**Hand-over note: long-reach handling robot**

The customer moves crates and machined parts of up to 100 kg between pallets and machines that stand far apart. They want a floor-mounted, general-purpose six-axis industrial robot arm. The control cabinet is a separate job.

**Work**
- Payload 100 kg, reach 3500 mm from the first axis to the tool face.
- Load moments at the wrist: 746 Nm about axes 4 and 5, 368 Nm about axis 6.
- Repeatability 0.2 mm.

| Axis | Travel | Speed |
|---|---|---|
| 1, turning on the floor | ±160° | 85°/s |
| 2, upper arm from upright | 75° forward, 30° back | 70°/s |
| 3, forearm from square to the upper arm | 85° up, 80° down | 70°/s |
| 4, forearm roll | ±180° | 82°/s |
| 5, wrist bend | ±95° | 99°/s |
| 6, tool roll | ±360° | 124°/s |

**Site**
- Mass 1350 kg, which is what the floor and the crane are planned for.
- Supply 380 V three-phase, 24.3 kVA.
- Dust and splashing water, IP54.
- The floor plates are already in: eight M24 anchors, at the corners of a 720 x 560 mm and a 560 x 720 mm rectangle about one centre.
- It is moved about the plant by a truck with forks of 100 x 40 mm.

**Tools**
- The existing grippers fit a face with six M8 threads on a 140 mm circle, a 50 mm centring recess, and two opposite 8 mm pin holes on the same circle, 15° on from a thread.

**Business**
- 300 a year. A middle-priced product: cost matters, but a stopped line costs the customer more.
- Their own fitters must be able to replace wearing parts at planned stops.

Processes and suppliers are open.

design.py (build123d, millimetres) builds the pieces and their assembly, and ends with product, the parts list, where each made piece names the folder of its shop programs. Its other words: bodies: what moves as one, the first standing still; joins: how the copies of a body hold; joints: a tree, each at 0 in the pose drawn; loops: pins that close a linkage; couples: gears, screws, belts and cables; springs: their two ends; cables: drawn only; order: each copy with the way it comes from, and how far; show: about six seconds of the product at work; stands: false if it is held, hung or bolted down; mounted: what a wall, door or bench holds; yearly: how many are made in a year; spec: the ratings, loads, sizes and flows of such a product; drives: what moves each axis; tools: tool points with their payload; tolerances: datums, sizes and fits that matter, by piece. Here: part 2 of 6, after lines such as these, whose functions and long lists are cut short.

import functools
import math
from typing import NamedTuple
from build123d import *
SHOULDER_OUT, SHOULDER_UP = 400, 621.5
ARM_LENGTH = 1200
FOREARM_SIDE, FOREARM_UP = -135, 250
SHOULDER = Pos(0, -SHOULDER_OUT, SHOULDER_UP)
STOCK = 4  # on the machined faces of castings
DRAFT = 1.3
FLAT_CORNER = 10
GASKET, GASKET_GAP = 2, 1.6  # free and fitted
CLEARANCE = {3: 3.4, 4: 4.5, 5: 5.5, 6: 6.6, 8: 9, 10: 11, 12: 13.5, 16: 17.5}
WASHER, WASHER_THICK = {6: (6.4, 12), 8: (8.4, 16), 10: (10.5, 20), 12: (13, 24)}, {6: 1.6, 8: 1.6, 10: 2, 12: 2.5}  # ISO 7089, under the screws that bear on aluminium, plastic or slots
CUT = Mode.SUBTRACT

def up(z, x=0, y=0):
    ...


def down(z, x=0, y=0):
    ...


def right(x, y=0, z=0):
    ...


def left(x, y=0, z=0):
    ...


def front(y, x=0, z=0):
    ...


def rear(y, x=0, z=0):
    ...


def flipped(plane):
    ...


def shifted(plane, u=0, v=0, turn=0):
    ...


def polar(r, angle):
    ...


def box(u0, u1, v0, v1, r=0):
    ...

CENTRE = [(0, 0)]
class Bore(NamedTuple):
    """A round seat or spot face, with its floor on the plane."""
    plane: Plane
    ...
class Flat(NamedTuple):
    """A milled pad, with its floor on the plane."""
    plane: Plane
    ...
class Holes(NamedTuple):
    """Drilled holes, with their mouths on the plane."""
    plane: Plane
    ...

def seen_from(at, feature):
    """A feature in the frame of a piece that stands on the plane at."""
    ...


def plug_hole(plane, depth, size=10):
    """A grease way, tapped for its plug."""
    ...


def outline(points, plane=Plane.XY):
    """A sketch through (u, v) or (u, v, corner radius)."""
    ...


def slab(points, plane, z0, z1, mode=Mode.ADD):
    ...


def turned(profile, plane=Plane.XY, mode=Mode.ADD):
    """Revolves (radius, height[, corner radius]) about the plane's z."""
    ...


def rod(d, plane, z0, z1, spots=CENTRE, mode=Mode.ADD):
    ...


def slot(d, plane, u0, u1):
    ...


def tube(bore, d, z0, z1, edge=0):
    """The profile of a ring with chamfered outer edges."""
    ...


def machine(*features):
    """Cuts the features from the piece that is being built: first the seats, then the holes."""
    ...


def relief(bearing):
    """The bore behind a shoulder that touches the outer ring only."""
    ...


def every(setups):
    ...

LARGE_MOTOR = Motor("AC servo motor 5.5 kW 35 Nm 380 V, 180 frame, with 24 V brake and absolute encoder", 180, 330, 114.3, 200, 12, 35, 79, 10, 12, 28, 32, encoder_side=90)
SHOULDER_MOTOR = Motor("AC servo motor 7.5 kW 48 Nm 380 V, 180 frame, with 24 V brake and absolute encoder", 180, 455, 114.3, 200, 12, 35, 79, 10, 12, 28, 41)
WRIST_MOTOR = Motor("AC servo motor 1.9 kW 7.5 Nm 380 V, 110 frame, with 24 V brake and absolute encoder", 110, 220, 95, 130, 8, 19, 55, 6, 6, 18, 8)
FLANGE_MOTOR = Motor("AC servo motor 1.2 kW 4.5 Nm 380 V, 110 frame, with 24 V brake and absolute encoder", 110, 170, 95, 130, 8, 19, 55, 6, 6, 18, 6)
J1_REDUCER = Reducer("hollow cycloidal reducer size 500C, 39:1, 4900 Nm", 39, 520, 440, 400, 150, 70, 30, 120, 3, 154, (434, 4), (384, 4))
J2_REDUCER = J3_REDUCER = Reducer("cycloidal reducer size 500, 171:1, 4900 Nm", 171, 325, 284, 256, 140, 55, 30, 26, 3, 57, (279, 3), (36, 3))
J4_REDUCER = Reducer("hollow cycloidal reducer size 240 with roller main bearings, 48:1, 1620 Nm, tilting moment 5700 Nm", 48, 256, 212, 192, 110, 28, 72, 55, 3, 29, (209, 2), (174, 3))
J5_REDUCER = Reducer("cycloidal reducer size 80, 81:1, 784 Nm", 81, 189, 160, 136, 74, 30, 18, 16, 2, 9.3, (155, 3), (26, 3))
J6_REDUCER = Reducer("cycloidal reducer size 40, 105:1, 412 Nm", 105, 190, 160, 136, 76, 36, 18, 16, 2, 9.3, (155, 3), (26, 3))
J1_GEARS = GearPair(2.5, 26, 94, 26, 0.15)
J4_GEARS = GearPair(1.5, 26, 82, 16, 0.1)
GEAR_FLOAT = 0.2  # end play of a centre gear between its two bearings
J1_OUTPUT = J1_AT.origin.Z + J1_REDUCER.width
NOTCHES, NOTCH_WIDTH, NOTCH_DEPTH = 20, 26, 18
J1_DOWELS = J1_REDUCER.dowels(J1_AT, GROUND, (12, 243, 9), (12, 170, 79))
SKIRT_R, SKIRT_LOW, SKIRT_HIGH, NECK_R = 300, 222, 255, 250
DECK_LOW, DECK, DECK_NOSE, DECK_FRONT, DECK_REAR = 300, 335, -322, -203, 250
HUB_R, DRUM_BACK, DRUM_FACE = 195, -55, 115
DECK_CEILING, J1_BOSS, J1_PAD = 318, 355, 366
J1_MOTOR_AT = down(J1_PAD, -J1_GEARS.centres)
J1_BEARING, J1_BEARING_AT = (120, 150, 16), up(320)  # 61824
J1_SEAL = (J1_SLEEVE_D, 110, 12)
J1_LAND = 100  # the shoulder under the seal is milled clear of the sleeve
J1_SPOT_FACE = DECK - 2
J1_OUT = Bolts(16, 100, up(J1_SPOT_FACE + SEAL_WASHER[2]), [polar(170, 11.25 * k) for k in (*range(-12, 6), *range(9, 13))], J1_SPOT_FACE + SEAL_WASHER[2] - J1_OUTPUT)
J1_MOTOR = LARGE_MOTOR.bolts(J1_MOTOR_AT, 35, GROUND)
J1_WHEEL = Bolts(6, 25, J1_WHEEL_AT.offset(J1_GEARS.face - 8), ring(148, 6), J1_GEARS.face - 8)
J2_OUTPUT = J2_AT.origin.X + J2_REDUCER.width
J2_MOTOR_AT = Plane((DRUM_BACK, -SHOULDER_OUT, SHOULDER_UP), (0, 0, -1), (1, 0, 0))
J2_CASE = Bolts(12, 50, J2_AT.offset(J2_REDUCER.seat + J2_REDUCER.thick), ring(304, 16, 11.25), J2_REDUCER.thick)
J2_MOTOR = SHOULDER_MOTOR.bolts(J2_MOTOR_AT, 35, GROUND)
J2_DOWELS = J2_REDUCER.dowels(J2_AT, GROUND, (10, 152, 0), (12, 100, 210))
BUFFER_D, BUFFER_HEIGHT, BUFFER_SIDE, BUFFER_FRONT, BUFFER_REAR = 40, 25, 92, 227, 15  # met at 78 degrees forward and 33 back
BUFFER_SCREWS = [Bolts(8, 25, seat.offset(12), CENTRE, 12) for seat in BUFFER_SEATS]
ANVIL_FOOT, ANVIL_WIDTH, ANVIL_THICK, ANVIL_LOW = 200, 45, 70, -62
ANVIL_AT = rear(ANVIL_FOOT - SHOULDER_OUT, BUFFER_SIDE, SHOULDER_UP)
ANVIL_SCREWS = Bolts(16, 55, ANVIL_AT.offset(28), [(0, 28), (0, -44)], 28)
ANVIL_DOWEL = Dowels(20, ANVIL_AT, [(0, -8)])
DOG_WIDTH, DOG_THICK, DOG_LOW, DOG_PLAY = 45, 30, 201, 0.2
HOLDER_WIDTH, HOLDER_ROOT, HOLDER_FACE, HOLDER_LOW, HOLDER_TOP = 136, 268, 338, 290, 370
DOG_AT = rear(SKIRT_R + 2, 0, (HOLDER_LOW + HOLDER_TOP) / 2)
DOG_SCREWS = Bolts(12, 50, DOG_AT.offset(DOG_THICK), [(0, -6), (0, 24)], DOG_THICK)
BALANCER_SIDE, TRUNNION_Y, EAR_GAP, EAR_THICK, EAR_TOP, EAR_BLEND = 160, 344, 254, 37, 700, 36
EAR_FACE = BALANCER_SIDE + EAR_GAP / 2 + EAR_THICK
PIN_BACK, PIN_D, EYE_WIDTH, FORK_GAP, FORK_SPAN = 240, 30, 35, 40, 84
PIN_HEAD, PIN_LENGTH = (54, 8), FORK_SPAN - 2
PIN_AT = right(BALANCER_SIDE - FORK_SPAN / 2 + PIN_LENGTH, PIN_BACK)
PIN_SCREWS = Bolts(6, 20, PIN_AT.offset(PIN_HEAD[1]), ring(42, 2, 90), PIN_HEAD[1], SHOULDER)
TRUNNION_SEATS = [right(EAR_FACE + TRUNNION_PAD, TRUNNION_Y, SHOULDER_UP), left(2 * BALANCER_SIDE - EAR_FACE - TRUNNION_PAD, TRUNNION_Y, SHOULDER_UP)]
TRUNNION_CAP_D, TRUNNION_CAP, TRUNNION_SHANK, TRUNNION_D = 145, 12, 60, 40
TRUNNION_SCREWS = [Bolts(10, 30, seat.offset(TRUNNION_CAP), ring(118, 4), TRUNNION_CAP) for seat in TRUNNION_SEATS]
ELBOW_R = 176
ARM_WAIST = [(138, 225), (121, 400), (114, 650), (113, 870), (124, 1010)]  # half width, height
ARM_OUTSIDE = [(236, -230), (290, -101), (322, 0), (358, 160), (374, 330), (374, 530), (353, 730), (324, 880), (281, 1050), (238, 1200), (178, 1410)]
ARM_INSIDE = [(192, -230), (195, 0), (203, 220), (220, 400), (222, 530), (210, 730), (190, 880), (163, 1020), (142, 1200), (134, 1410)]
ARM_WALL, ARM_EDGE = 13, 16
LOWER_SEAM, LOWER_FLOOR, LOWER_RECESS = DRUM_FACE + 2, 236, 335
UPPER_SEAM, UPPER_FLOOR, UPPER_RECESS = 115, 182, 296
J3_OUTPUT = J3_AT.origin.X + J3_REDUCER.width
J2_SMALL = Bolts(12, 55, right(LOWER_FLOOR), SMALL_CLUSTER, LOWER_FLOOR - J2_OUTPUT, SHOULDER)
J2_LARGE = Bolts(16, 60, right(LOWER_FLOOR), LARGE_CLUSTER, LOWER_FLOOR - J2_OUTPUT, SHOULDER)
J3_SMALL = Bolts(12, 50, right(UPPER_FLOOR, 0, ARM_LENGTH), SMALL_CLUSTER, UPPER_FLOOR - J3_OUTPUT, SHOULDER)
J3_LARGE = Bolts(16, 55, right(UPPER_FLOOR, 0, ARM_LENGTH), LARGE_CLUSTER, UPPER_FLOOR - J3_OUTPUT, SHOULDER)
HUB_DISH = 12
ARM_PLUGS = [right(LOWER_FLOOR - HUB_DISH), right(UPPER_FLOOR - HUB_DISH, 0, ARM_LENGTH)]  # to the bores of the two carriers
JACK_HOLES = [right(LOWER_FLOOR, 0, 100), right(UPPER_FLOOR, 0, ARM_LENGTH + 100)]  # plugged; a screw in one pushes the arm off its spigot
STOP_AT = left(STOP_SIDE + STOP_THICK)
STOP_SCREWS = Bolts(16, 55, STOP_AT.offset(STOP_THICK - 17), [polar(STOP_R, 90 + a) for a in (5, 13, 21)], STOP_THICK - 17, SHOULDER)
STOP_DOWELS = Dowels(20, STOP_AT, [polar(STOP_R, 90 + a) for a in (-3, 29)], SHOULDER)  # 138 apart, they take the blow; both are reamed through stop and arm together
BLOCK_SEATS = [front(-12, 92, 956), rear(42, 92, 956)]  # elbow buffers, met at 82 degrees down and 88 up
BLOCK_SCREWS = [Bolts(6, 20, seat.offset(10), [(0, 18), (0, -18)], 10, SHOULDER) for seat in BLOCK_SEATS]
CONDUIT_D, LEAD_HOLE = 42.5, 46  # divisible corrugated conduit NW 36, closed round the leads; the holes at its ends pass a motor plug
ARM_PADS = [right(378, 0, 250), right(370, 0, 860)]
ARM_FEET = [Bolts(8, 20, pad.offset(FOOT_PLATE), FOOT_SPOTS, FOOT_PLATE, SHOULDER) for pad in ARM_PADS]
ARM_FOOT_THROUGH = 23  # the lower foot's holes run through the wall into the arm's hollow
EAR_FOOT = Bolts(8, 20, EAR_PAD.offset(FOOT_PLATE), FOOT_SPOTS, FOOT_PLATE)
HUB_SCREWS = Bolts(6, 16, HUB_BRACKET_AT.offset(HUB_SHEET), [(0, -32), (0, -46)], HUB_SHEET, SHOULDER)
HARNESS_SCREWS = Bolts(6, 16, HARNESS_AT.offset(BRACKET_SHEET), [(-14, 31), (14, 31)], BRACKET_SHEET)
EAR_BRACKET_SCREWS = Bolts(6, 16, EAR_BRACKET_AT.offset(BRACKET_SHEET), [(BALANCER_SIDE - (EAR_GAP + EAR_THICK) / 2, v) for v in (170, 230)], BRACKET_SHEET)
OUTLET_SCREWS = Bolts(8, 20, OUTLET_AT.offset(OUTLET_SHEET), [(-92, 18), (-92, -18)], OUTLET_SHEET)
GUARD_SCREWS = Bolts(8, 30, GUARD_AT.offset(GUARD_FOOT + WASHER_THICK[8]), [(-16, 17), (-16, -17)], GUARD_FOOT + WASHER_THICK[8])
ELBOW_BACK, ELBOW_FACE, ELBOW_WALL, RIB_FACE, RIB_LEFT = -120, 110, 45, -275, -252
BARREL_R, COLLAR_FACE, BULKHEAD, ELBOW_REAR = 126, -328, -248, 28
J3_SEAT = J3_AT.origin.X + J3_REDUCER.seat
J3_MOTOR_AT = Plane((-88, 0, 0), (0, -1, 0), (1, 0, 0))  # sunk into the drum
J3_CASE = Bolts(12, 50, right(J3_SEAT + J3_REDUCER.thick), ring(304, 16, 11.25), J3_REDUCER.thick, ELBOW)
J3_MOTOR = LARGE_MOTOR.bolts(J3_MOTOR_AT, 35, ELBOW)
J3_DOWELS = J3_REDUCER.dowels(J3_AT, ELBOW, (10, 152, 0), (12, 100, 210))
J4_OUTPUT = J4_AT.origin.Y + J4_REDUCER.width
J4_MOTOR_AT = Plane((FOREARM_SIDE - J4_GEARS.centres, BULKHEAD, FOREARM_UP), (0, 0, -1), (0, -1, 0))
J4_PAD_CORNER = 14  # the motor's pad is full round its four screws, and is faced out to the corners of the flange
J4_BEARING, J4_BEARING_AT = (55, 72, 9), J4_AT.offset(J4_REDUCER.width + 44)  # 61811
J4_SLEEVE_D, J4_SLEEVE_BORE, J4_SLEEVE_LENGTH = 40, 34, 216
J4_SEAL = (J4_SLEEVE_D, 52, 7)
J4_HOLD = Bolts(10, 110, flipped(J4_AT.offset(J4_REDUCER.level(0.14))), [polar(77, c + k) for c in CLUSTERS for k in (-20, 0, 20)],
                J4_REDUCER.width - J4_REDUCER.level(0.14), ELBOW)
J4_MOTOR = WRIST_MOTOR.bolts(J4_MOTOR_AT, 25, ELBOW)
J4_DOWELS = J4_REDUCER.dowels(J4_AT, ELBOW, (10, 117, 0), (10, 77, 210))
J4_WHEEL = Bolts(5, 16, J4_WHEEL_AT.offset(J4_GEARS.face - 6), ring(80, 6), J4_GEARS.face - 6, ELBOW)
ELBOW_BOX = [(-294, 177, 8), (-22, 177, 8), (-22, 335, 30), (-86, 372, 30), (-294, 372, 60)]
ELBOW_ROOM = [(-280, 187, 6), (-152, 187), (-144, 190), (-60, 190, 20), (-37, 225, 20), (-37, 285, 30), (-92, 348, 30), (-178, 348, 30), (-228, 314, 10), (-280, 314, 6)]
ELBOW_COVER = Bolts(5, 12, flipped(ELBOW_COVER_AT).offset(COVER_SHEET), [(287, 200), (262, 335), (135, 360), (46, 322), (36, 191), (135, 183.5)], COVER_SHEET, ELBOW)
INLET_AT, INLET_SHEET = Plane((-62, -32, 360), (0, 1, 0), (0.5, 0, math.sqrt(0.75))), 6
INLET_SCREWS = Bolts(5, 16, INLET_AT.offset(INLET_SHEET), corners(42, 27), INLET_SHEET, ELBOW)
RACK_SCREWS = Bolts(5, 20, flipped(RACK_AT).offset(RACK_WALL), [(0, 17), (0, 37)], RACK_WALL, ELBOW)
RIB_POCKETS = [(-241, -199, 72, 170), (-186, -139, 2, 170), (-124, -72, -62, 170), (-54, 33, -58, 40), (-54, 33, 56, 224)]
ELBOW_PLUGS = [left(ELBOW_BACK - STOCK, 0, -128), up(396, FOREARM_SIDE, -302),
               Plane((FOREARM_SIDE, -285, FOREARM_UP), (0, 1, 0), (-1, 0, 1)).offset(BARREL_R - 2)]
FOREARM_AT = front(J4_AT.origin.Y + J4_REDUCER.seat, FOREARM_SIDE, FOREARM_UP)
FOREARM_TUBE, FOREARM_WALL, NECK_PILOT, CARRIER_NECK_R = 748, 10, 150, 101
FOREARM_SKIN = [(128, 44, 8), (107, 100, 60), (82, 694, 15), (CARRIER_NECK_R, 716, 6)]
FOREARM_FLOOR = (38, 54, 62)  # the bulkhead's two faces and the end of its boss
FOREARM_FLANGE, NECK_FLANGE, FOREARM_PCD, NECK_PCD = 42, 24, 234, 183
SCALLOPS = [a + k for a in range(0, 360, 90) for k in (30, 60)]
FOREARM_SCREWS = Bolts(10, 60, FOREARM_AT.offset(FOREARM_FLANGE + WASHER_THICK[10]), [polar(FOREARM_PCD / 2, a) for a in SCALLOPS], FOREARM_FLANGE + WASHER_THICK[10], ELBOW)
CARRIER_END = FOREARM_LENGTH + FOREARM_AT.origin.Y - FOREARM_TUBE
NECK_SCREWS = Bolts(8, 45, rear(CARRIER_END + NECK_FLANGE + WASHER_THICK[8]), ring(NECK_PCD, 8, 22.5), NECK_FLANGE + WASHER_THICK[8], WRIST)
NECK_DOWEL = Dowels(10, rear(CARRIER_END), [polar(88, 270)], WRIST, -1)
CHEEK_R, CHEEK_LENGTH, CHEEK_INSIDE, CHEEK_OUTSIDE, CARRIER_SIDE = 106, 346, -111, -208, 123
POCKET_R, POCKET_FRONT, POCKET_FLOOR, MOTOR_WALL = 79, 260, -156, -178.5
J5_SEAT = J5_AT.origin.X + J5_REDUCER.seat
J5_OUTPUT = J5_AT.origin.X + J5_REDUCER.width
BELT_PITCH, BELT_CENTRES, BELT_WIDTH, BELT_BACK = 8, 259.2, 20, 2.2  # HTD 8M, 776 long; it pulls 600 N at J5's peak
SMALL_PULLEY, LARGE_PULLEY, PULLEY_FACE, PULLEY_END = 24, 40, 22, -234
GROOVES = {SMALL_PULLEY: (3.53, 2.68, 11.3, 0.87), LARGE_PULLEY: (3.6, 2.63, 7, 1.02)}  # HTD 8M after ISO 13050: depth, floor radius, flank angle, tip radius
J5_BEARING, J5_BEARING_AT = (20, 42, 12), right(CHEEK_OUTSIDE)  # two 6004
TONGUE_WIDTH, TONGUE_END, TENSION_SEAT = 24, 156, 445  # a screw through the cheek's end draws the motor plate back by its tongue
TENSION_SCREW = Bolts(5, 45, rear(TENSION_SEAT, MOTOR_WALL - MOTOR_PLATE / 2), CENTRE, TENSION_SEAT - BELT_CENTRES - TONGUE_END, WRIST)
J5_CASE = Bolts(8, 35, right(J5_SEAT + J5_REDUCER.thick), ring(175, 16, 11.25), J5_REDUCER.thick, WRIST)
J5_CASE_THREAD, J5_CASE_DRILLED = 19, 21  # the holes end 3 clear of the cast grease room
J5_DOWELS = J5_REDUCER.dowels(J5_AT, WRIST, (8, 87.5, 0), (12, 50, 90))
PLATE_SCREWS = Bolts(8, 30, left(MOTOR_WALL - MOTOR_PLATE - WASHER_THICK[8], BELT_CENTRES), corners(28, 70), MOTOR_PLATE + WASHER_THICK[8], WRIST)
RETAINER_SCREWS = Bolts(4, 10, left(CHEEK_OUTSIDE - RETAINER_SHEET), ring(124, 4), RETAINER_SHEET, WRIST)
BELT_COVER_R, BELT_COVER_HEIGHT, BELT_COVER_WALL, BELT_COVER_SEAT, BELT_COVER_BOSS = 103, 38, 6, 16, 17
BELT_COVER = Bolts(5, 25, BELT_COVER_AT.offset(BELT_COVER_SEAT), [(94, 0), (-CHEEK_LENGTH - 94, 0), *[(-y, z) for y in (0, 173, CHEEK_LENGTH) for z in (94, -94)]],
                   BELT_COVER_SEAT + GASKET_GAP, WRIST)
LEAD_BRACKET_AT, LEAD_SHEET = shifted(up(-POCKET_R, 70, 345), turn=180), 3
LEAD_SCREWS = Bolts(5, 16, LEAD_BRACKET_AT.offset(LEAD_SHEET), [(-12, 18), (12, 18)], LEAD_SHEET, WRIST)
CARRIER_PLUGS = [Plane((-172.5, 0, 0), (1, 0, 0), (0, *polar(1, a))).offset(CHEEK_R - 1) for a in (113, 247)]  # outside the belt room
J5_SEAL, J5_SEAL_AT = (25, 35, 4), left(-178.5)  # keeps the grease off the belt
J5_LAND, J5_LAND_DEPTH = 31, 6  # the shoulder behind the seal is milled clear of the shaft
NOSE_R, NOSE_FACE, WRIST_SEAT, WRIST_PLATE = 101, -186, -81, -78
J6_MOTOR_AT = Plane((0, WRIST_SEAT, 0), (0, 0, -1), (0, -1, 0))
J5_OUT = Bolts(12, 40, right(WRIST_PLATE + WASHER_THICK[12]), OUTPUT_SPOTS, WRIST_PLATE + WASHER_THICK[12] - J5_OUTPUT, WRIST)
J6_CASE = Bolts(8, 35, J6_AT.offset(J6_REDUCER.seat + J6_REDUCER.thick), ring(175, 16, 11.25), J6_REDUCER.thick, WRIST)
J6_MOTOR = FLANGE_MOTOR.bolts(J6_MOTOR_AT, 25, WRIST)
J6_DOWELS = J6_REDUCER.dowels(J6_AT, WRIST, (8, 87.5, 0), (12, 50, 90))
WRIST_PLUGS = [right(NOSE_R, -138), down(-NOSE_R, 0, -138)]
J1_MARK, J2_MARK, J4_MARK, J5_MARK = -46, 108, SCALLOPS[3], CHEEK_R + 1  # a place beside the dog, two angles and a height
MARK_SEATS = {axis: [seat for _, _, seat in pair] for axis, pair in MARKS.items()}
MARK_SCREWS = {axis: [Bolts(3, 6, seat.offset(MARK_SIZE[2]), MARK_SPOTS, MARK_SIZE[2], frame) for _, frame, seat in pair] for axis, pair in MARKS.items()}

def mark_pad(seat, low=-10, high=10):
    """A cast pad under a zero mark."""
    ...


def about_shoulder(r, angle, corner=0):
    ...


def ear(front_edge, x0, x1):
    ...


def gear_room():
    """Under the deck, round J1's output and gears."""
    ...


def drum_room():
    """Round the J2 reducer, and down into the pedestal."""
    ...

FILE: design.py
@functools.cache
def turret_casting():
    drum = right(0, -SHOULDER_OUT, SHOULDER_UP)
    inner_ear = 2 * BALANCER_SIDE - EAR_FACE
    with BuildPart() as turret:
        turned([(0, SKIRT_LOW - STOCK), (SKIRT_R, SKIRT_LOW - STOCK), (SKIRT_R, SKIRT_HIGH, 3), (NECK_R, SKIRT_HIGH, 5), (NECK_R, DECK + 1, 4), (0, DECK + 1)])
        slab([(-86, DECK_NOSE, 6), (86, DECK_NOSE, 6), (145, DECK_FRONT, 6), (EAR_FACE - 12, DECK_FRONT), (EAR_FACE - 12, DECK_REAR - 10), (100, DECK_REAR + 6), (-20, DECK_REAR + 6, 30),
              (-140, 100), (-140, -190)], Plane.XY, DECK_LOW, DECK + 1)
        for x in (-70, 0, 70):  # gussets under the deck's nose
            slab([(DECK_NOSE + 4, DECK_LOW + 2), (-282, SKIRT_HIGH - 2), (-220, SKIRT_HIGH - 2), (-220, DECK_LOW + 2)], Plane.YZ, x - 8, x + 8)
        # Shoulder drum on its ribbed pedestal
        slab([(DECK_NOSE + 2, DECK - 2), (-216, DECK - 2), (-216, SHOULDER_UP - 40), about_shoulder(HUB_R - 2, 226)], Plane.YZ, DRUM_BACK + 1, DRUM_FACE - 5)
        for y0, y1 in ((-312, -276), (-264, -228)):
            for x0, x1 in ((DRUM_BACK - 5, 5), (55, DRUM_FACE)):
                slab(box(y0, y1, DECK + 16, 520, 12), Plane.YZ, x0, x1, CUT)
        turned([(0, DRUM_BACK - STOCK), (HUB_R, DRUM_BACK - STOCK, 12), (HUB_R, DRUM_FACE + STOCK), (0, DRUM_FACE + STOCK)], drum)
        slab([about_shoulder(185, BUFFER_FRONT), about_shoulder(277, BUFFER_FRONT, 4), about_shoulder(281, BUFFER_FRONT + 6, 10), (-345, DECK + 8), (-345, 440)], Plane.YZ, BUFFER_SIDE - 24, BUFFER_SIDE + 20)
        slab(box(-20, 22, ANVIL_LOW - 2, 50, 6), ANVIL_AT, -24, STOCK)  # pad for the rear buffer's block
        mark_pad(MARK_SEATS["J2"][0])
        # The dog's holder: a shelf, and on it a block with the slot cast in
        slab(box(-HOLDER_WIDTH / 2, HOLDER_WIDTH / 2, NECK_R - 20, HOLDER_ROOT + 10), Plane.XY, HOLDER_LOW, DECK + 1)
        slab(box(-HOLDER_WIDTH / 2, HOLDER_WIDTH / 2, HOLDER_ROOT, HOLDER_FACE, 6), Plane.XY, HOLDER_LOW, HOLDER_TOP)
        slab(box(STOCK - DOG_WIDTH / 2, DOG_WIDTH / 2 - STOCK, DOG_AT.origin.Y + STOCK, HOLDER_FACE + 10, 4), Plane.XY, HOLDER_LOW - 1, HOLDER_TOP + 1, CUT)
        # Ears for the balancer
        add(ear([(108, 474, 125), (-128, 474, 80), (DECK_FRONT - 1, 375, 40), (DECK_FRONT - 1, DECK_LOW, 8)], EAR_FACE - EAR_THICK, EAR_FACE).moved(Pos(0, 0, -1)))
        add(ear([(108, 474, 125), (108, DECK_LOW + 8, 8)], inner_ear, inner_ear + EAR_THICK).moved(Pos(0, 0, -1)))
        with BuildSketch(front(DECK_REAR + 60, EAR_FACE + 0.5 - EAR_BLEND, DECK_LOW - 1.5 + EAR_BLEND)) as blend:  # the deck curves up into the outer ear
            add(outline(box(0, 2 * EAR_BLEND, -2 * EAR_BLEND, 0)))
            Circle(EAR_BLEND, mode=CUT)
        extrude(blend.sketch, DECK_REAR - DECK_FRONT + 70, mode=CUT)
        for seat in TRUNNION_SEATS:
            rod(TRUNNION_CAP_D - 2, seat, -6, STOCK - 1)
            rod(TRUNNION_SHANK - 2 * STOCK, seat, -50, 10, mode=CUT)
        rod(64, right(EAR_FACE, TRUNNION_Y - 70, SHOULDER_UP - 16), -2, 1.5)
        # Pads for the J1 motor and the cable sleeve
        slab(box(-244, -60, -94, 94, 20), Plane.XY, DECK_LOW, J1_PAD + STOCK)
        rod(200, Plane.XY, DECK - 2, J1_BOSS)
        slab(box(-40, 40, 50, 104, 8), Plane.XY, DECK - 2, J1_BOSS)
        add([gear_room(), drum_room()], mode=CUT)
    return turret.part


J1_BEARING_END = J1_BEARING_AT.origin.Z + J1_BEARING[2] + GEAR_FLOAT
TURRET_PLUGS = [up(DECK + 1, 80, -80), left(DRUM_BACK, -SHOULDER_OUT, SHOULDER_UP - 135)]
TURRET_CUTS = {
    "under": [Bore(down(SKIRT_LOW), 2 * SKIRT_R + 10, 6, 530), Bore(down(J1_OUTPUT), J1_REDUCER.output, 7, 296, 1), J1_DOWELS[1].above(),
              Bore(down(J1_BEARING_END), J1_BEARING[1], 18.5, 90, 1), Bore(down(J1_BEARING_END + 2), relief(J1_BEARING), 2, 90)],
    "top": [Bore(up(J1_BOSS - J1_SEAL[2]), J1_SEAL[1], J1_SEAL[2], 90, 1),
            Flat(flipped(J1_MOTOR_AT), 196, 196), Bore(flipped(J1_MOTOR_AT).offset(-6), LARGE_MOTOR.pilot, 6, 74, 1),
            Bore(up(J1_BEARING_END), J1_LAND, J1_BOSS - J1_SEAL[2] - J1_BEARING_END, 90),
            J1_OUT.clear(DECK + 1 - J1_SPOT_FACE, up(J1_SPOT_FACE), J1_SPOT_FACE - J1_OUTPUT), J1_MOTOR.tapped()],
    "J2 reducer": [Bore(right(DRUM_FACE, -SHOULDER_OUT, SHOULDER_UP), 2 * HUB_R + 6, 5, 270), Bore(right(74, -SHOULDER_OUT, SHOULDER_UP), J2_REDUCER.body, DRUM_FACE - 74, 274, 1), J2_CASE.tapped(),
                   J2_DOWELS[0].below(), Flat(right(BUFFER_SIDE - 24, ANVIL_AT.origin.Y + 12, SHOULDER_UP - 7), 24, 144, 46)],
    "J2 motor": [Bore(flipped(J2_MOTOR_AT), 2 * HUB_R + 6, 5, 100), Bore(flipped(J2_MOTOR_AT).offset(-35), SHOULDER_MOTOR.pilot, 35, 104, 1), J2_MOTOR.tapped()],
    **{title: [Bore(seat, TRUNNION_CAP_D + 4, 5, 48), Bore(seat.offset(-41), TRUNNION_SHANK, 41, 50, 1), bolts.tapped()]
       for title, seat, bolts in zip(("outer ear", "inner ear"), TRUNNION_SEATS, TRUNNION_SCREWS)},
    "rear": [Flat(DOG_AT, DOG_WIDTH + DOG_PLAY, HOLDER_TOP - HOLDER_LOW + 2 * FLAT_CORNER + 2, HOLDER_FACE + 1 - DOG_AT.origin.Y), DOG_SCREWS.tapped()],
    "jig": [*[bolts.tapped() for bolts in (BUFFER_SCREWS[0], ANVIL_SCREWS, EAR_FOOT, OUTLET_SCREWS, GUARD_SCREWS, HARNESS_SCREWS, EAR_BRACKET_SCREWS, MARK_SCREWS["J1"][1], MARK_SCREWS["J2"][0])], ANVIL_DOWEL.below(),
            plug_hole(TURRET_PLUGS[0], 24), plug_hole(TURRET_PLUGS[1], 36)],
}


def make_turret():
    with BuildPart() as turret:
        add(turret_casting())
        machine(*every(TURRET_CUTS))
        with BuildSketch(up(SKIRT_LOW)):
            with PolarLocations(SKIRT_R - 15, NOTCHES):
                Rectangle(40, NOTCH_WIDTH)
        extrude(amount=NOTCH_DEPTH, mode=CUT)
    return turret.part


# ---- Upper arm
def bow(rows, way, inset=0):
    """All that lies beyond one bowed face of the arm; the face falls away from the parting by the draft."""
    sections = []
    for y in (-220, 0, 220):
        line = [(x - way * (inset + abs(y) * math.tan(math.radians(DRAFT))), z) for x, z in rows]
        with BuildSketch(front(y)) as section:
            with BuildLine():
                Spline(*line)
                Polyline(line[-1], (250 + 300 * way, line[-1][1]), (250 + 300 * way, line[0][1]), line[0])
            make_face()
        sections.append(section.sketch)
    return loft(sections, ruled=True, mode=Mode.PRIVATE)


def arm_side(inset=0):
    """The arm's outline seen along its axes."""
    low, high = polar(HUB_R - inset, 15), polar(ELBOW_R - inset, -20)
    with BuildSketch(right(100)) as side:
        with BuildLine():
            flank = Spline(low, *[(w - inset, z) for w, z in ARM_WAIST], (high[0], high[1] + ARM_LENGTH), tangents=(polar(1, 105), polar(1, 70)))
            mirror(flank, Plane.YZ)
            CenterArc((0, 0), HUB_R - inset, 165, 210)
            CenterArc((0, ARM_LENGTH), ELBOW_R - inset, -20, 220)
        make_face()
    return side.sketch


@functools.cache
def arm_skin(inset=0):
    with BuildPart() as skin:
        extrude(arm_side(inset), 300, dir=(1, 0, 0))
        add([bow(ARM_OUTSIDE, 1, inset), bow(ARM_INSIDE, -1, inset)], mode=CUT)
        fillet([e for e in skin.edges() if e.bounding_box().size.Y > 5], ARM_EDGE - inset / 2)
    return skin.part


@functools.cache
def arm_room():
    """The hollow between the hubs, with two core holes in the inner face."""
    pad = ARM_PADS[1].origin.Z + 16
    with BuildPart() as room:
        add(arm_skin(ARM_WALL))
        with BuildSketch(right(100)) as between_hubs:
            add(outline(box(-220, 220, 110, ARM_LENGTH - 110)))
            Circle(HUB_R - 3, mode=CUT)
            with Locations((0, ARM_LENGTH)):
                Circle(ELBOW_R - 8, mode=CUT)
        extrude(between_hubs.sketch, 300, dir=(1, 0, 0), mode=Mode.INTERSECT)
        slab(box(-30, 30, pad - 18, pad + 18, 10), Plane.YZ, 280, 340)
        for z in (420, 760):
            extrude(slot(80, shifted(right(170, 0, z), turn=90), -45, 45), 90, dir=(1, 0, 0))
    return room.part


def lozenge(y, z, half_y, half_z):
    """A pad's outline, drafted both ways from the parting."""
    thin = half_z - half_y * math.tan(math.radians(2 * DRAFT))
    return [(y - half_y, z - thin, 6), (y, z - half_z), (y + half_y, z - thin, 6), (y + half_y, z + thin, 6), (y, z + half_z), (y - half_y, z + thin, 6)]


@functools.cache
def arm_solid():
    upper = right(0, 0, ARM_LENGTH)
    with BuildPart() as bosses:
        rod(2 * HUB_R - 1, Plane.YZ, LOWER_SEAM - STOCK, 222)
        rod(2 * ELBOW_R - 1, upper, UPPER_SEAM - STOCK, 168)
        fork = [(120, 130), (PIN_BACK + 78, 0, 42), (120, -130)]  # for the balancer's rod, flared at its mouth
        for x in (BALANCER_SIDE - FORK_SPAN / 2, BALANCER_SIDE + FORK_GAP / 2):
            slab(fork, Plane.YZ, x, x + (FORK_SPAN - FORK_GAP) / 2)
        slab([(BALANCER_SIDE + side * (FORK_GAP / 2 + flare), PIN_BACK + y) for side, flare, y in ((1, 0, 28), (1, 6, 48), (-1, 6, 48), (-1, 0, 28))], Plane.XY, -60, 60, CUT)
        slab([(-34, 186), (-38, 278, 10), (*polar(290, 77), 200), (*polar(282, 55), 10), polar(188, 44)], Plane.YZ, STOP_AT.origin.X - STOCK, 160)  # carries the shoulder stop
        slab(box(BLOCK_SEATS[0].origin.Y, BLOCK_SEATS[1].origin.Y, 912, 990, 6), Plane.YZ, 74, 200)
        for pad in ARM_PADS:
            extrude(outline(lozenge(0, pad.origin.Z + 16, 46, 34), right(pad.origin.X + STOCK)), 60, dir=(-1, 0, 0), taper=-12)
        mark_pad(MARK_SEATS["J2"][1], -12)
        mark_pad(MARK_SEATS["J3"][0], -12)
    with BuildPart() as hollows:
        # Hoods over the reducers, and the recesses for their screws
        turned([(0, 100), (168, 100), (168, J2_OUTPUT - 8, 10), (124, J2_OUTPUT - 8), (124, J2_OUTPUT - STOCK), (0, J2_OUTPUT - STOCK)], Plane.YZ)
        turned([(0, 100), (147, 100), (147, J3_OUTPUT - 8, 3), (124, J3_OUTPUT - 8), (124, J3_OUTPUT - STOCK), (0, J3_OUTPUT - STOCK)], upper)
        for plane, floor, d, dish in ((Plane.YZ, LOWER_FLOOR, LOWER_RECESS, 52), (upper, UPPER_FLOOR, UPPER_RECESS, 34)):
            turned([(0, floor - HUB_DISH), (dish - 2, floor - HUB_DISH, 3), (dish, floor + STOCK), (d / 2 - 3, floor + STOCK, 5), (d / 2, 400), (0, 400)], plane)
    with BuildPart() as arm:
        add(arm_skin())
        add(bosses.part)
        add(hollows.part, mode=CUT)
    return arm.part


J2_OUT_DOWEL, J3_OUT_DOWEL = seen_from(Plane(SHOULDER), J2_DOWELS[1].above()), seen_from(up(-ARM_LENGTH), J3_DOWELS[1].above())
ARM_CUTS = {
    "inside": [Bore(left(LOWER_SEAM), 2 * HUB_R + 8, 6, 330), Bore(left(J2_OUTPUT), J2_REDUCER.output, 8, 0, 1),
               Bore(left(UPPER_SEAM, 0, ARM_LENGTH), 2 * ELBOW_R + 8, 6, 286), Bore(left(J3_OUTPUT, 0, ARM_LENGTH), J3_REDUCER.output, 8, 0, 1),
               Flat(shifted(STOP_AT, -62, 212), 220, 170), STOP_SCREWS.tapped(), STOP_DOWELS.below(), J2_OUT_DOWEL, J3_OUT_DOWEL],
    "outside": [Bore(right(LOWER_FLOOR), 290, 6, 96), Bore(right(UPPER_FLOOR, 0, ARM_LENGTH), 262, 6, 60),
                *[Flat(shifted(pad, 0, 16), 112, 90) for pad in ARM_PADS],
                J2_SMALL.clear(), J2_LARGE.clear(), J3_SMALL.clear(), J3_LARGE.clear(), HUB_SCREWS.tapped(), ARM_FEET[0].tapped(through=ARM_FOOT_THROUGH), ARM_FEET[1].tapped(),
                Bore(PIN_AT, PIN_HEAD[0] + 2, 4), Bore(PIN_AT.offset(-PIN_LENGTH - 1), PIN_D, PIN_LENGTH + 1, 0, 1), PIN_SCREWS.tapped(through=PIN_LENGTH - (FORK_SPAN + FORK_GAP) / 2),
                *[plug_hole(plane, plane.origin.X - seat) for plane, seat in zip(ARM_PLUGS, (J2_OUTPUT, J3_OUTPUT))],
                *[Holes(plane, CENTRE, 10, hub.grip, hub.grip, through=True) for plane, hub in zip(JACK_HOLES, (J2_SMALL, J3_SMALL))]],
    "jig": [bolts.tapped() for bolts in (*BLOCK_SCREWS, MARK_SCREWS["J2"][1], MARK_SCREWS["J3"][0])],
}


def make_upper_arm():
    with BuildPart() as arm:
        add(arm_solid())
        add(arm_room(), mode=CUT)
        machine(*every(ARM_CUTS))
    return arm.part

# ---- Elbow housing
@functools.cache
def elbow_rooms():
    """For the J4 motor with the hollows of the web, for the J4 gears, and for the J3 reducer."""
    pilot, seat = J3_REDUCER.body / 2, J3_MOTOR_AT.origin.X
    with BuildPart() as motor_room:
        slab(ELBOW_ROOM, Plane.XZ, -50, 2 - BULKHEAD)
        slab(box(-272, -104, FOREARM_UP - 56, FOREARM_UP + 56, J4_PAD_CORNER), Plane.XZ, -BULKHEAD - STOCK, 3 - BULKHEAD, CUT)
        slab([(-174, 76, 10), (-130, 76, 10), (-130, 158, 14), (-40, 158, 10), (-40, 200), (-174, 200)], Plane.YZ, RIB_LEFT + 18, -128)
        slab([(RIB_LEFT + 18, 90), (RIB_LEFT + 18, 70), (-134, -38, 8), (-134, 90)], Plane.XZ, 132, 172)
        slab([(FOREARM_SIDE - 76, 192), (FOREARM_SIDE, 138, 90), (FOREARM_SIDE + 76, 192)], Plane.XZ, 160, -BULKHEAD - 2)
        slab([(-174, 62, 2), (*polar(ELBOW_R, 159), 2), (*polar(ELBOW_R, 133), 176), (*polar(ELBOW_R, 107), 2), (-168, 226, 10), (-174, 226, 2)], Plane.YZ, -106, ELBOW_WALL - 18)
        slab(box(-140, -66, 166, 212, 6), Plane.YZ, -105, -50)
        rod(LEAD_HOLE + 2, INLET_AT, -70, 10)
    with BuildPart() as gears:
        turned([(0, 200), (18, 200), (18, 279), (67, 279, 3), (67, STOCK - J4_OUTPUT), (92, STOCK - J4_OUTPUT), (92, 350), (0, 350)], front(0, FOREARM_SIDE, FOREARM_UP))
        rod(48, J4_MOTOR_AT, -10, 67)
    with BuildPart() as reducer_room:
        turned([(0, -105), (156, -105, 8), (156, 18, 8), (pilot - STOCK, 32), (pilot - STOCK, J3_SEAT + STOCK), (160, J3_SEAT + STOCK, 2), (160, 140), (0, 140)], Plane.YZ)
        slab(box(-112, 112, -112, 112, 36), Plane.YZ, ELBOW_BACK, seat + 30, CUT)
        rod(106, Plane.YZ, ELBOW_BACK - 10, 0)
    return motor_room.part, gears.part, reducer_room.part


@functools.cache
def elbow_casting():
    barrel = front(0, FOREARM_SIDE, FOREARM_UP)
    with BuildPart() as elbow:
        # Ribbed web between the two axes
        slab([(RIB_FACE, 16, 20), (*polar(ELBOW_R - 1, 226), 0), (0, 0), (0, ELBOW_R - 4), (-168, 248, 12), (RIB_FACE, 248, 4)], Plane.YZ, RIB_LEFT, ELBOW_WALL)
        slab([(-270, 84), (ELBOW_BACK + 1, -80), (ELBOW_BACK + 1, -200), (-270, -200)], Plane.XZ, -10, 300, CUT)
        slab([(-112, -200), (20, -200), (20, 140), (-112, 140, 20)], Plane.YZ, -270, ELBOW_BACK + 1, CUT)
        for x0, x1, z0, z1 in RIB_POCKETS:
            slab(box(x0, x1, z0, z1, 8), Plane.XZ, 192, 300, CUT)
            if z0 < 0:  # in front of the drum the pockets reach down to its wall
                slab(box(max(x0, ELBOW_BACK + 10), x1, z0, min(z1, 46), 8), Plane.XZ, 160, 200, CUT)
        turned([(0, ELBOW_BACK - STOCK), (ELBOW_R, ELBOW_BACK - STOCK, 12), (ELBOW_R, ELBOW_FACE + STOCK), (0, ELBOW_FACE + STOCK)], Plane.YZ)
        slab(box(-98, 98, -98, 98, 22), Plane.YZ, ELBOW_BACK - 10, J3_MOTOR_AT.origin.X - STOCK, CUT)
        for lug in ([(-165, 0), (-238, 0, 4), (-238, 34, 10), (-140, 96)], [(160, 54), (238, 54, 4), (238, 88, 10), (105, 135)]):  # stop lugs
            slab(lug, Plane.YZ, ELBOW_WALL - 5, ELBOW_FACE - 3)
        mark_pad(MARK_SEATS["J3"][1])
        # Barrel for J4, with its ribs, and the motor box behind it
        turned([(0, 110), (BARREL_R + 14, 110, 4), (BARREL_R + 14, 140, 5), (BARREL_R - 2, 146, 4), (BARREL_R - 2, 290), (BARREL_R + 1, 294), (BARREL_R + 1, STOCK - COLLAR_FACE),
                (0, STOCK - COLLAR_FACE)], barrel)
        for y in (-302, -212):
            slab([(FOREARM_SIDE - 52, 350), (FOREARM_SIDE + 52, 350), (FOREARM_SIDE + 48, 396, 4), (FOREARM_SIDE - 48, 396, 4)], front(y), -15, 15)
        slab(ELBOW_BOX, Plane.XZ, -ELBOW_REAR - STOCK, 118)
        slab(box(-293, -170, 178, 325, 16), Plane.XZ, 100, -RIB_FACE - 1)
        slab(box(-52, 52, -37, 37, 10), INLET_AT, -24, 0)
        mark_pad(MARK_SEATS["J4"][0])
        for room in elbow_rooms():
            add(room, mode=CUT)
    return elbow.part


J4_BEARING_END = flipped(J4_BEARING_AT.offset(J4_BEARING[2] + GEAR_FLOAT))
ELBOW_CUTS = {
    "right": [Bore(right(ELBOW_FACE), 2 * ELBOW_R + 22, 6, 290), Bore(right(J3_SEAT), J3_REDUCER.flange + 3, ELBOW_FACE - J3_SEAT, 270),
              Bore(right(26), J3_REDUCER.body, J3_SEAT - 26, 274, 1), J3_CASE.tapped(), J3_DOWELS[0].below()],
    "left": [Flat(flipped(J3_MOTOR_AT), 186, 186), Bore(flipped(J3_MOTOR_AT).offset(-32), LARGE_MOTOR.pilot, 32, 104, 1), J3_MOTOR.tapped()],
    "front": [Bore(front(COLLAR_FACE, FOREARM_SIDE, FOREARM_UP), 2 * BARREL_R + 10, 6, 176), Bore(front(J4_OUTPUT, FOREARM_SIDE, FOREARM_UP), J4_REDUCER.output, 8, 126, 1),
              Bore(J4_BEARING_END, J4_BEARING[1], 12.5, 34, 1), Bore(J4_BEARING_END.offset(-2), relief(J4_BEARING), 2, 34),
              Bore(J4_BEARING_END.offset(-25), 44, 23, 34), J4_HOLD.tapped(), J4_DOWELS[1].above()],
    "rear": [Flat(rear(ELBOW_REAR, -158, 280), 296, 208), Flat(rear(BULKHEAD, -166, FOREARM_UP), 224, 116, corner=25), Bore(flipped(J4_MOTOR_AT).offset(-6), WRIST_MOTOR.pilot, 6, 46, 1),
             Bore(rear(BULKHEAD - J4_SEAL[2], FOREARM_SIDE, FOREARM_UP), J4_SEAL[1], J4_SEAL[2], 42, 1), J4_MOTOR.tapped(), ELBOW_COVER.tapped()],
    "jig": [INLET_SCREWS.tapped(), RACK_SCREWS.clear(), MARK_SCREWS["J3"][1].tapped(), MARK_SCREWS["J4"][0].tapped(),
            plug_hole(ELBOW_PLUGS[0], 40), plug_hole(ELBOW_PLUGS[1], 82), plug_hole(ELBOW_PLUGS[2], 60)],
}


def make_elbow_housing():
    with BuildPart() as elbow:
        add(elbow_casting())
        machine(*every(ELBOW_CUTS))
    return elbow.part


# ---- Forearm tube
FOREARM_STOCK, NECK_SPIGOT, NECK_PLAY = 3, 6, 0.1


@functools.cache
def forearm_casting():
    (root_r, *_), (wide, z0, _), (slim, z1, _), (neck_r, *_) = FOREARM_SKIN
    back, end, hole, pilot = -FOREARM_STOCK, FOREARM_TUBE + NECK_SPIGOT + FOREARM_STOCK, J4_SLEEVE_D / 2 - FOREARM_STOCK, J4_REDUCER.body / 2 - FOREARM_STOCK
    floor, roof, boss = FOREARM_FLOOR
    with BuildPart() as forearm:
        turned([(hole, floor - FOREARM_STOCK), (94, floor - FOREARM_STOCK), (pilot, floor - 9), (pilot, back), (root_r, back), *FOREARM_SKIN,
                (neck_r, FOREARM_TUBE + FOREARM_STOCK), (NECK_PILOT / 2 + FOREARM_STOCK, FOREARM_TUBE + FOREARM_STOCK), (NECK_PILOT / 2 + FOREARM_STOCK, end), (66, end), (66, z1 + 16, 10),
                (slim - FOREARM_WALL, z1 - 12, 20), (wide - FOREARM_WALL, z0, 40), (wide - FOREARM_WALL, roof, 12), (34, roof, 4), (30, boss), (hole, boss)])
        extrude(slot(34, shifted(rear(88, 0, 405), turn=90), -12, 12), 13, taper=10)  # pad for a cable tie
    return forearm.part


def scallop(angle, bolts, radius, aside, seat, end):
    """Room for a screw's head and washer, milled from the side; its end wall is their seat."""
    washer = WASHER[bolts.size][1]
    floor = Plane((0, 0, (seat + end) / 2), (0, 0, 1), (*polar(1, angle), 0)).offset(radius - washer / 2 - 0.4)
    return Flat(shifted(floor, 0, -aside), abs(end - seat), washer + 6, washer + 4, corner=3)


def scallops(k):
    """At the root and at the neck, in one direction."""
    angle = SCALLOPS[k]
    return [scallop(angle, FOREARM_SCREWS, FOREARM_PCD / 2, 0, FOREARM_FLANGE, 120),
            scallop(angle, NECK_SCREWS, *polar(NECK_PCD / 2, 22.5 + 45 * k - angle), FOREARM_TUBE - NECK_FLANGE, 688),
            *([seen_from(FOREARM_AT, Flat(MARK_SEATS["J4"][1], 18, 40, 2, corner=3))] if angle == J4_MARK else [])]


FOREARM_ROOT = [(J4_REDUCER.body / 2 + 1, 0), (J4_REDUCER.body / 2, 1), (J4_REDUCER.body / 2, FOREARM_FLOOR[0] - 6), (96, FOREARM_FLOOR[0]), (J4_SLEEVE_D / 2 + 1, FOREARM_FLOOR[0]),
                (J4_SLEEVE_D / 2, FOREARM_FLOOR[0] + 1), (J4_SLEEVE_D / 2, FOREARM_FLOOR[2] + 1)]
FOREARM_NOSE = [(NECK_PILOT / 2 - 1, FOREARM_TUBE + NECK_SPIGOT), ((NECK_PILOT - NECK_PLAY) / 2, FOREARM_TUBE + NECK_SPIGOT - 1), ((NECK_PILOT - NECK_PLAY) / 2, FOREARM_TUBE)]
FOREARM_HOLES = [FOREARM_SCREWS.clear(plane=down(0), grip=FOREARM_FLANGE), NECK_SCREWS.clear(plane=up(FOREARM_TUBE), grip=NECK_FLANGE), NECK_DOWEL.below(up(FOREARM_TUBE)),
                 seen_from(FOREARM_AT, J4_DOWELS[0].below()), seen_from(FOREARM_AT, MARK_SCREWS["J4"][1].tapped())]


def make_forearm_tube():
    with BuildPart() as forearm:
        add(forearm_casting())
        turned([(0, -10), (140, -10), (140, 0), *FOREARM_ROOT, (0, FOREARM_ROOT[-1][1])], mode=CUT)
        turned([(0, 780), (0, FOREARM_NOSE[0][1]), *FOREARM_NOSE, (110, FOREARM_TUBE), (110, 780)], mode=CUT)
        machine(*[flat for k in range(len(SCALLOPS)) for flat in scallops(k)], *FOREARM_HOLES)
    return forearm.part


# ---- Wrist carrier
@functools.cache
def carrier_casting():
    parting = right(CHEEK_INSIDE)
    with BuildPart() as carrier:
        extrude(slot(2 * CHEEK_R, parting, 0, CHEEK_LENGTH), CARRIER_SIDE - CHEEK_INSIDE, taper=DRAFT)
        slab([(CHEEK_INSIDE, -120), (CHEEK_INSIDE, 150, 50), (-18, 210, 60), (CARRIER_SIDE - 2, 338, 60), (CARRIER_SIDE - 2, 470), (140, 470), (140, -120)], Plane.XY, -120, 120, CUT)
        extrude(slot(2 * CHEEK_R, flipped(parting), -CHEEK_LENGTH, 0), CHEEK_INSIDE - CHEEK_OUTSIDE + 3, taper=DRAFT)
        extrude(outline(box(-16, 16, CHEEK_R - 10, J5_MARK, 2), flipped(parting)), 19, taper=DRAFT)  # under J5's zero mark
        turned([(0, CHEEK_LENGTH), (CARRIER_NECK_R - 1.5, CHEEK_LENGTH), (CARRIER_NECK_R - 1.5, 470), (CARRIER_NECK_R, 490), (CARRIER_NECK_R, CARRIER_END + 3), (0, CARRIER_END + 3)], rear(0))
        # Motor pocket, and the way to the forearm
        extrude(slot(2 * POCKET_R, right(POCKET_FLOOR), POCKET_FRONT, CHEEK_LENGTH), 300, mode=CUT)
        rod(NECK_PILOT - 6, rear(0), CHEEK_LENGTH, CARRIER_END + 10, mode=CUT)
        # Belt room, motor window and reducer room
        slab([(130, -86, 20), (CHEEK_LENGTH + 20, -86, 20), (CHEEK_LENGTH + 84, -30, 20), (CHEEK_LENGTH + 84, 30, 20), (CHEEK_LENGTH + 20, 86, 20), (130, 86, 20)], Plane.YZ, -220, MOTOR_WALL - 3, CUT)
        slab([(-220, 108), (-124, 108, 8), (-124, 150, 8), (-104, 170, 4), (-220, 170)], Plane.XY, -86, 86, CUT)
        slab(box(BELT_CENTRES - 62, BELT_CENTRES + 77, -58, 58, 14), Plane.YZ, -190, POCKET_FLOOR + 1, CUT)
        turned([(0, -220), (14, -220), (14, -175), (24, -175), (27, -177), (83, -177, 4), (83, -168), (77, -166), (77, J5_SEAT + 3), (92, J5_SEAT + 3, 2), (92, -100), (0, -100)], Plane.YZ, CUT)
    return carrier.part


CARRIER_CUTS = {
    "belt": [Flat(left(CHEEK_OUTSIDE, CHEEK_LENGTH / 2), CHEEK_LENGTH + 2 * CHEEK_R - 3, 2 * CHEEK_R + 10, open=True), Flat(left(MOTOR_WALL, BELT_CENTRES), 172, 170, 5),
             Flat(left(MOTOR_WALL, BELT_CENTRES + 120), 90, TONGUE_WIDTH + 12, 5),
             Bore(left(CHEEK_OUTSIDE + 2 * J5_BEARING[2]), J5_BEARING[1], 2 * J5_BEARING[2], 24, 0.5), Bore(J5_SEAL_AT, J5_SEAL[1], J5_SEAL_AT.origin.X - CHEEK_OUTSIDE - 2 * J5_BEARING[2], 24, 0.5),
             Bore(J5_SEAL_AT.offset(-J5_LAND_DEPTH), J5_LAND, J5_LAND_DEPTH, 24), PLATE_SCREWS.tapped(through=POCKET_FLOOR - MOTOR_WALL), RETAINER_SCREWS.tapped(), BELT_COVER.tapped()],
    "cheek": [Bore(right(J5_SEAT), J5_REDUCER.flange + 2, CHEEK_INSIDE - J5_SEAT, 150), Bore(right(-168), J5_REDUCER.body, J5_SEAT + 168, 152, 1),
              J5_CASE.tapped()._replace(tapped=J5_CASE_THREAD, depth=J5_CASE_DRILLED), J5_DOWELS[0].below()],
    "neck": [Bore(rear(CARRIER_END), 2 * CARRIER_NECK_R + 8, 5, 136), Bore(rear(CARRIER_END - 8), NECK_PILOT, 8, 142, 1), NECK_SCREWS.tapped(), NECK_DOWEL.below(),
             TENSION_SCREW.clear(7, grip=22)],
    "jig": [LEAD_SCREWS.tapped(CHEEK_R - POCKET_R, flipped(LEAD_BRACKET_AT).offset(CHEEK_R - POCKET_R)), MARK_SCREWS["J5"][0].tapped(),
            *[plug_hole(plane, 24) for plane in CARRIER_PLUGS]],
}


def make_wrist_carrier():
    with BuildPart() as carrier:
        add(carrier_casting())
        machine(*every(CARRIER_CUTS))
    return carrier.part


# ---- Wrist housing
WRIST_FACE = CHEEK_INSIDE + 3


@functools.cache
def wrist_casting():
    plan = [(WRIST_FACE - 5, -140), (NOSE_R + 3, -140), (NOSE_R + 3, -84, 4), (WRIST_PLATE + 6, 104), (WRIST_FACE - 5, 104)]
    with BuildPart() as wrist:
        extrude(outline(plan), NOSE_R + 2, both=True, taper=DRAFT)
        slab([(-150, -NOSE_R - 1), (NOSE_R + 1, -NOSE_R - 1, NOSE_R), (NOSE_R + 1, NOSE_R + 1, NOSE_R), (-150, NOSE_R + 1)],
             Plane.YZ, -120, 120, Mode.INTERSECT)
        turned([(0, -110), (160, -110), (160, 84), (NOSE_R - 2, 134), (0, 134)], front(0), Mode.INTERSECT)
        rod(2 * NOSE_R, front(0), 100, 3 - NOSE_FACE)
        extrude(outline(box(-8, 22, -17, 17, 4), MARK_SEATS["J5"][1]), 10, dir=(0, 0, -1), taper=-12)  # under J5's zero mark
        slab([(WRIST_PLATE + 3, -80, 10), (120, -80), (120, 80), (WRIST_PLATE + 3, 80, 10)], Plane.XZ, -120, -WRIST_SEAT - 3, CUT)
        turned([(0, 70), (44, 70), (44, 106), (83, 106, 10), (83, 156, 3), (77, 162), (77, 200), (0, 200)], front(0), CUT)
    return wrist.part


WRIST_CUTS = {
    "plate": [Flat(left(WRIST_FACE, -15), 260, 226, 6, True), Bore(left(J5_OUTPUT), J5_REDUCER.output, J5_OUTPUT - WRIST_FACE, 0, 1), J5_DOWELS[1].above()],
    "inside": [Flat(right(WRIST_PLATE), 116, 84), J5_OUT.clear(plane=right(WRIST_PLATE), grip=WRIST_PLATE - J5_OUTPUT),
               Flat(MARK_SEATS["J6"][0], 26, 48, 3), MARK_SCREWS["J6"][0].tapped(), plug_hole(WRIST_PLUGS[0], 22)],
    "nose": [Bore(front(NOSE_FACE), 2 * NOSE_R + 8, 5, 146), Bore(front(-159), J6_REDUCER.body, -159 - NOSE_FACE, 152, 1), J6_CASE.tapped(), J6_DOWELS[0].below()],
    "motor": [Flat(flipped(J6_MOTOR_AT), 120, 120, 5), Bore(flipped(J6_MOTOR_AT).offset(-27), FLANGE_MOTOR.pilot, 27, 86, 1), J6_MOTOR.tapped()],
    "jig": [plug_hole(WRIST_PLUGS[1], 22), MARK_SCREWS["J5"][1].tapped()],
}


def make_wrist_housing():
    with BuildPart() as wrist:
        add(wrist_casting())
        machine(*every(WRIST_CUTS))
    return wrist.part


# ---- Belt cover, on the cheek's outer face
def belt_room():
    with BuildPart() as room:
        extrude(slot(2 * (BELT_COVER_R - BELT_COVER_WALL), up(-STOCK), -CHEEK_LENGTH, 0), BELT_COVER_HEIGHT - BELT_COVER_WALL + STOCK, taper=3)
        fillet(room.faces().sort_by(Axis.Z)[-1].edges(), 12 - BELT_COVER_WALL)
        rod(BELT_COVER_BOSS, Plane.XY, -STOCK, BELT_COVER_HEIGHT, BELT_COVER.spots, CUT)
    return room.part


@functools.cache
def belt_cover_casting():
    with BuildPart() as cover:
        extrude(slot(2 * BELT_COVER_R, up(-STOCK), -CHEEK_LENGTH, 0), BELT_COVER_HEIGHT + STOCK, taper=3)
        fillet(cover.faces().sort_by(Axis.Z)[-1].edges(), 12)
        add(belt_room(), mode=CUT)
    return cover.part


BELT_COVER_CUTS = {
    "rim": [Flat(down(0, -CHEEK_LENGTH / 2), CHEEK_LENGTH + 2 * BELT_COVER_R + 2, 2 * BELT_COVER_R + 10, open=True)],
    "top": [BELT_COVER.clear(BELT_COVER_HEIGHT - BELT_COVER_SEAT, up(BELT_COVER_SEAT), BELT_COVER_SEAT)],
}


def make_belt_cover():
    with BuildPart() as cover:
        add(belt_cover_casting())
        machine(*every(BELT_COVER_CUTS))
    return cover.part


def belt_gasket_face():
    with BuildSketch() as face:
        add(slot(2 * BELT_COVER_R, Plane.XY, -CHEEK_LENGTH, 0))
        add(slot(2 * (BELT_COVER_R - BELT_COVER_WALL), Plane.XY, -CHEEK_LENGTH, 0), mode=CUT)
        with Locations(*BELT_COVER.spots):
            Circle(BELT_COVER_BOSS / 2)
            Circle(CLEARANCE[BELT_COVER.size] / 2, mode=CUT)
    return face.sketch


def make_belt_gasket():
    with BuildPart() as gasket:
        extrude(belt_gasket_face(), GASKET, dir=(0, 0, 1))
    return gasket.part


# ---- Gears, pulleys and what holds them on their shafts
KEYWAY = {19: 2.8, 20: 2.8, 35: 3.3}  # DIN 6885, depth in the hub
WHEEL_SEAT = 6  # a wheel sits on this much more than the centre gear's tube
J1_PINION_HUB, J4_PINION_HUB, PINION_WIDER, SHAFT_SHORT = 50, 30, 4, 0.5
DISC, SMALL_DISC_D, LARGE_DISC_D, PULLEY_FLANGE_D, PULLEY_LIP, COUNTERSINK = 5, 28, 46, 68, 2, 13.4
SMALL_PULLEY_HUB, LARGE_PULLEY_HUB, HUB_SHOULDER, RUN_OUT, RUN_OUT_D = 30, 32, 27, 1.5, 50
SMALL_PULLEY_LENGTH = MOTOR_WALL - WRIST_MOTOR.shoulder - PULLEY_END
LARGE_PULLEY_LENGTH = CHEEK_OUTSIDE - PULLEY_END
LARGE_HUB_SIDE = [(HUB_SHOULDER / 2, LARGE_PULLEY_LENGTH), (LARGE_PULLEY_HUB / 2, LARGE_PULLEY_LENGTH - 1), (LARGE_PULLEY_HUB / 2, PULLEY_FACE)]


def teeth(gears, count, plane):
    """Involute teeth at 20 degrees, one of them on +x."""
    pitch = gears.module * count / 2
    base, tip, root = pitch * math.cos(math.radians(20)), pitch + gears.module, pitch - 1.25 * gears.module

    def half(r):
        lean = math.acos(min(base / r, 1))
        return math.degrees((math.pi * gears.module - gears.backlash) / (4 * pitch) + math.tan(math.radians(20)) - math.radians(20) - math.tan(lean) + lean)

    foot, step = root + 0.2 * gears.module, 360 / count
    toe = min(half(foot) + math.degrees(0.12 * gears.module / root), 0.47 * step)
    edges = []
    for k in range(count):
        for side in (-1, 1):
            edges.append(Edge.make_three_point_arc(*[polar(r, k * step + side * half(r)) for r in (foot, pitch, tip)]))
            edges.append(Edge.make_line(polar(foot, k * step + side * half(foot)), polar(root, k * step + side * toe)))
        edges.append(Edge.make_line(polar(tip, k * step - half(tip)), polar(tip, k * step + half(tip))))
        edges.append(Edge.make_line(polar(root, k * step + toe), polar(root, (k + 1) * step - toe)))
    return plane * Face(Wire(edges))


def keyed_bore(d, key, z0, z1):
    turned([(0, z0), (d / 2 + 0.5, z0), (d / 2, z0 + 0.5), (d / 2, z1 - 0.5), (d / 2 + 0.5, z1), (0, z1)], mode=CUT)
    slab(box(0, d / 2 + KEYWAY[d], -key / 2, key / 2), Plane.XY, z0, z1, CUT)


def pinion_length(motor):
    return motor.stub + SHAFT_SHORT - motor.shoulder


def pinion(gears, motor, hub):
    length, face = pinion_length(motor), gears.face + PINION_WIDER
    with BuildPart() as gear:
        extrude(teeth(gears, gears.pinion, up(length - face)), face, dir=(0, 0, 1))
        rod(hub, Plane.XY, 0, length - face)
        keyed_bore(motor.shaft, motor.key, 0, length)
    return gear.part


def wheel_holes(gears, screws):
    return screws.clear(gears.face - screws.grip, up(screws.grip))


def wheel(gears, reducer, screws):
    r = (reducer.sun + WHEEL_SEAT) / 2
    with BuildPart() as gear:
        extrude(teeth(gears, gears.wheel, Plane.XY), gears.face, dir=(0, 0, 1))
        turned([(0, 0), (r + 0.5, 0), (r, 0.5), (r, gears.face - 0.5), (r + 0.5, gears.face), (0, gears.face)], mode=CUT)
        machine(wheel_holes(gears, screws))
    return gear.part


def make_j1_pinion():
    return pinion(J1_GEARS, LARGE_MOTOR, J1_PINION_HUB)


def make_j4_pinion():
    return pinion(J4_GEARS, WRIST_MOTOR, J4_PINION_HUB)


def make_j1_wheel():
    return wheel(J1_GEARS, J1_REDUCER, J1_WHEEL)


def make_j4_wheel():
    return wheel(J4_GEARS, J4_REDUCER, J4_WHEEL)


def pulley_d(count):
    return round(count * BELT_PITCH / math.pi - 1.372, 2)


def groove_side(count):
    """One side of the groove on +x: the floor's centre, the two ends of the flank, the tip's centre, and where the tip runs into the rim."""
    (depth, floor, angle, tip), rim = GROOVES[count], pulley_d(count) / 2
    centre, along, across = Vector(rim - depth + floor, 0), Vector(polar(1, angle)), Vector(polar(1, angle + 90))
    level = centre + across * (floor + tip)
    flank = math.sqrt((rim - tip) ** 2 - level.dot(across) ** 2) - level.dot(along)
    tip_centre = level + along * flank
    return centre, centre + across * floor, tip_centre - across * tip, tip_centre, tip_centre.normalized() * rim


def toothed_rim(count):
    (depth, _, angle, _), (_, foot, shoulder, _, land), step = GROOVES[count], groove_side(count), 360 / count
    with BuildLine() as tooth:
        floor = TangentArc((pulley_d(count) / 2 - depth, 0), foot, tangent=(0, 1))
        flank = Line(foot, shoulder)
        tip = TangentArc(shoulder, land, tangent=polar(1, angle))
        other = mirror([floor, flank, tip], Plane.XZ.rotated((0, 0, step / 2)))
        ThreePointArc(land, polar(pulley_d(count) / 2, step / 2), max(other.vertices(), key=lambda v: Vector(v).length))
    rim = Face(Wire([edge.rotate(Axis.Z, k * step) for k in range(count) for edge in tooth.edges()]))
    extrude(rim, PULLEY_FACE, dir=(0, 0, 1))


def make_motor_pulley():
    with BuildPart() as pulley:
        toothed_rim(SMALL_PULLEY)
        turned(tube(RUN_OUT_D, PULLEY_FLANGE_D, PULLEY_FACE - RUN_OUT, PULLEY_FACE), mode=CUT)
        rod(PULLEY_FLANGE_D, Plane.XY, PULLEY_FACE, PULLEY_FACE + PULLEY_LIP)
        rod(SMALL_PULLEY_HUB, Plane.XY, PULLEY_FACE + PULLEY_LIP, SMALL_PULLEY_LENGTH)
        keyed_bore(WRIST_MOTOR.shaft, WRIST_MOTOR.key, 0, SMALL_PULLEY_LENGTH)
    return pulley.part


def make_reducer_pulley():
    with BuildPart() as pulley:
        toothed_rim(LARGE_PULLEY)
        turned([(0, LARGE_PULLEY_LENGTH), *LARGE_HUB_SIDE, (0, PULLEY_FACE)])
        keyed_bore(J5_BEARING[0], WRIST_MOTOR.key, 0, LARGE_PULLEY_LENGTH)
    return pulley.part


def end_disc(d, screw, countersink=0):
    r = CLEARANCE[screw] / 2
    with BuildPart() as disc:
        turned(tube(2 * r, d, 0, DISC, 0.5))
        if countersink:
            turned([(0, DISC), (countersink / 2, DISC), (0, DISC - countersink / 2)], mode=CUT)
    return disc.part


def make_large_end_disc():
    return end_disc(LARGE_DISC_D, 12)


def make_small_end_disc():
    return end_disc(SMALL_DISC_D, 6, COUNTERSINK)


def make_pulley_flange():
    return end_disc(PULLEY_FLANGE_D, 6, COUNTERSINK)


SLEEVE_MOUTH = 1.5  # chamfer where the cables rub


def seal_track(d, start, length):
    return [(d / 2 - 0.05, start), (d / 2 - 0.05, length - 2), (d / 2 - 0.8, length)]
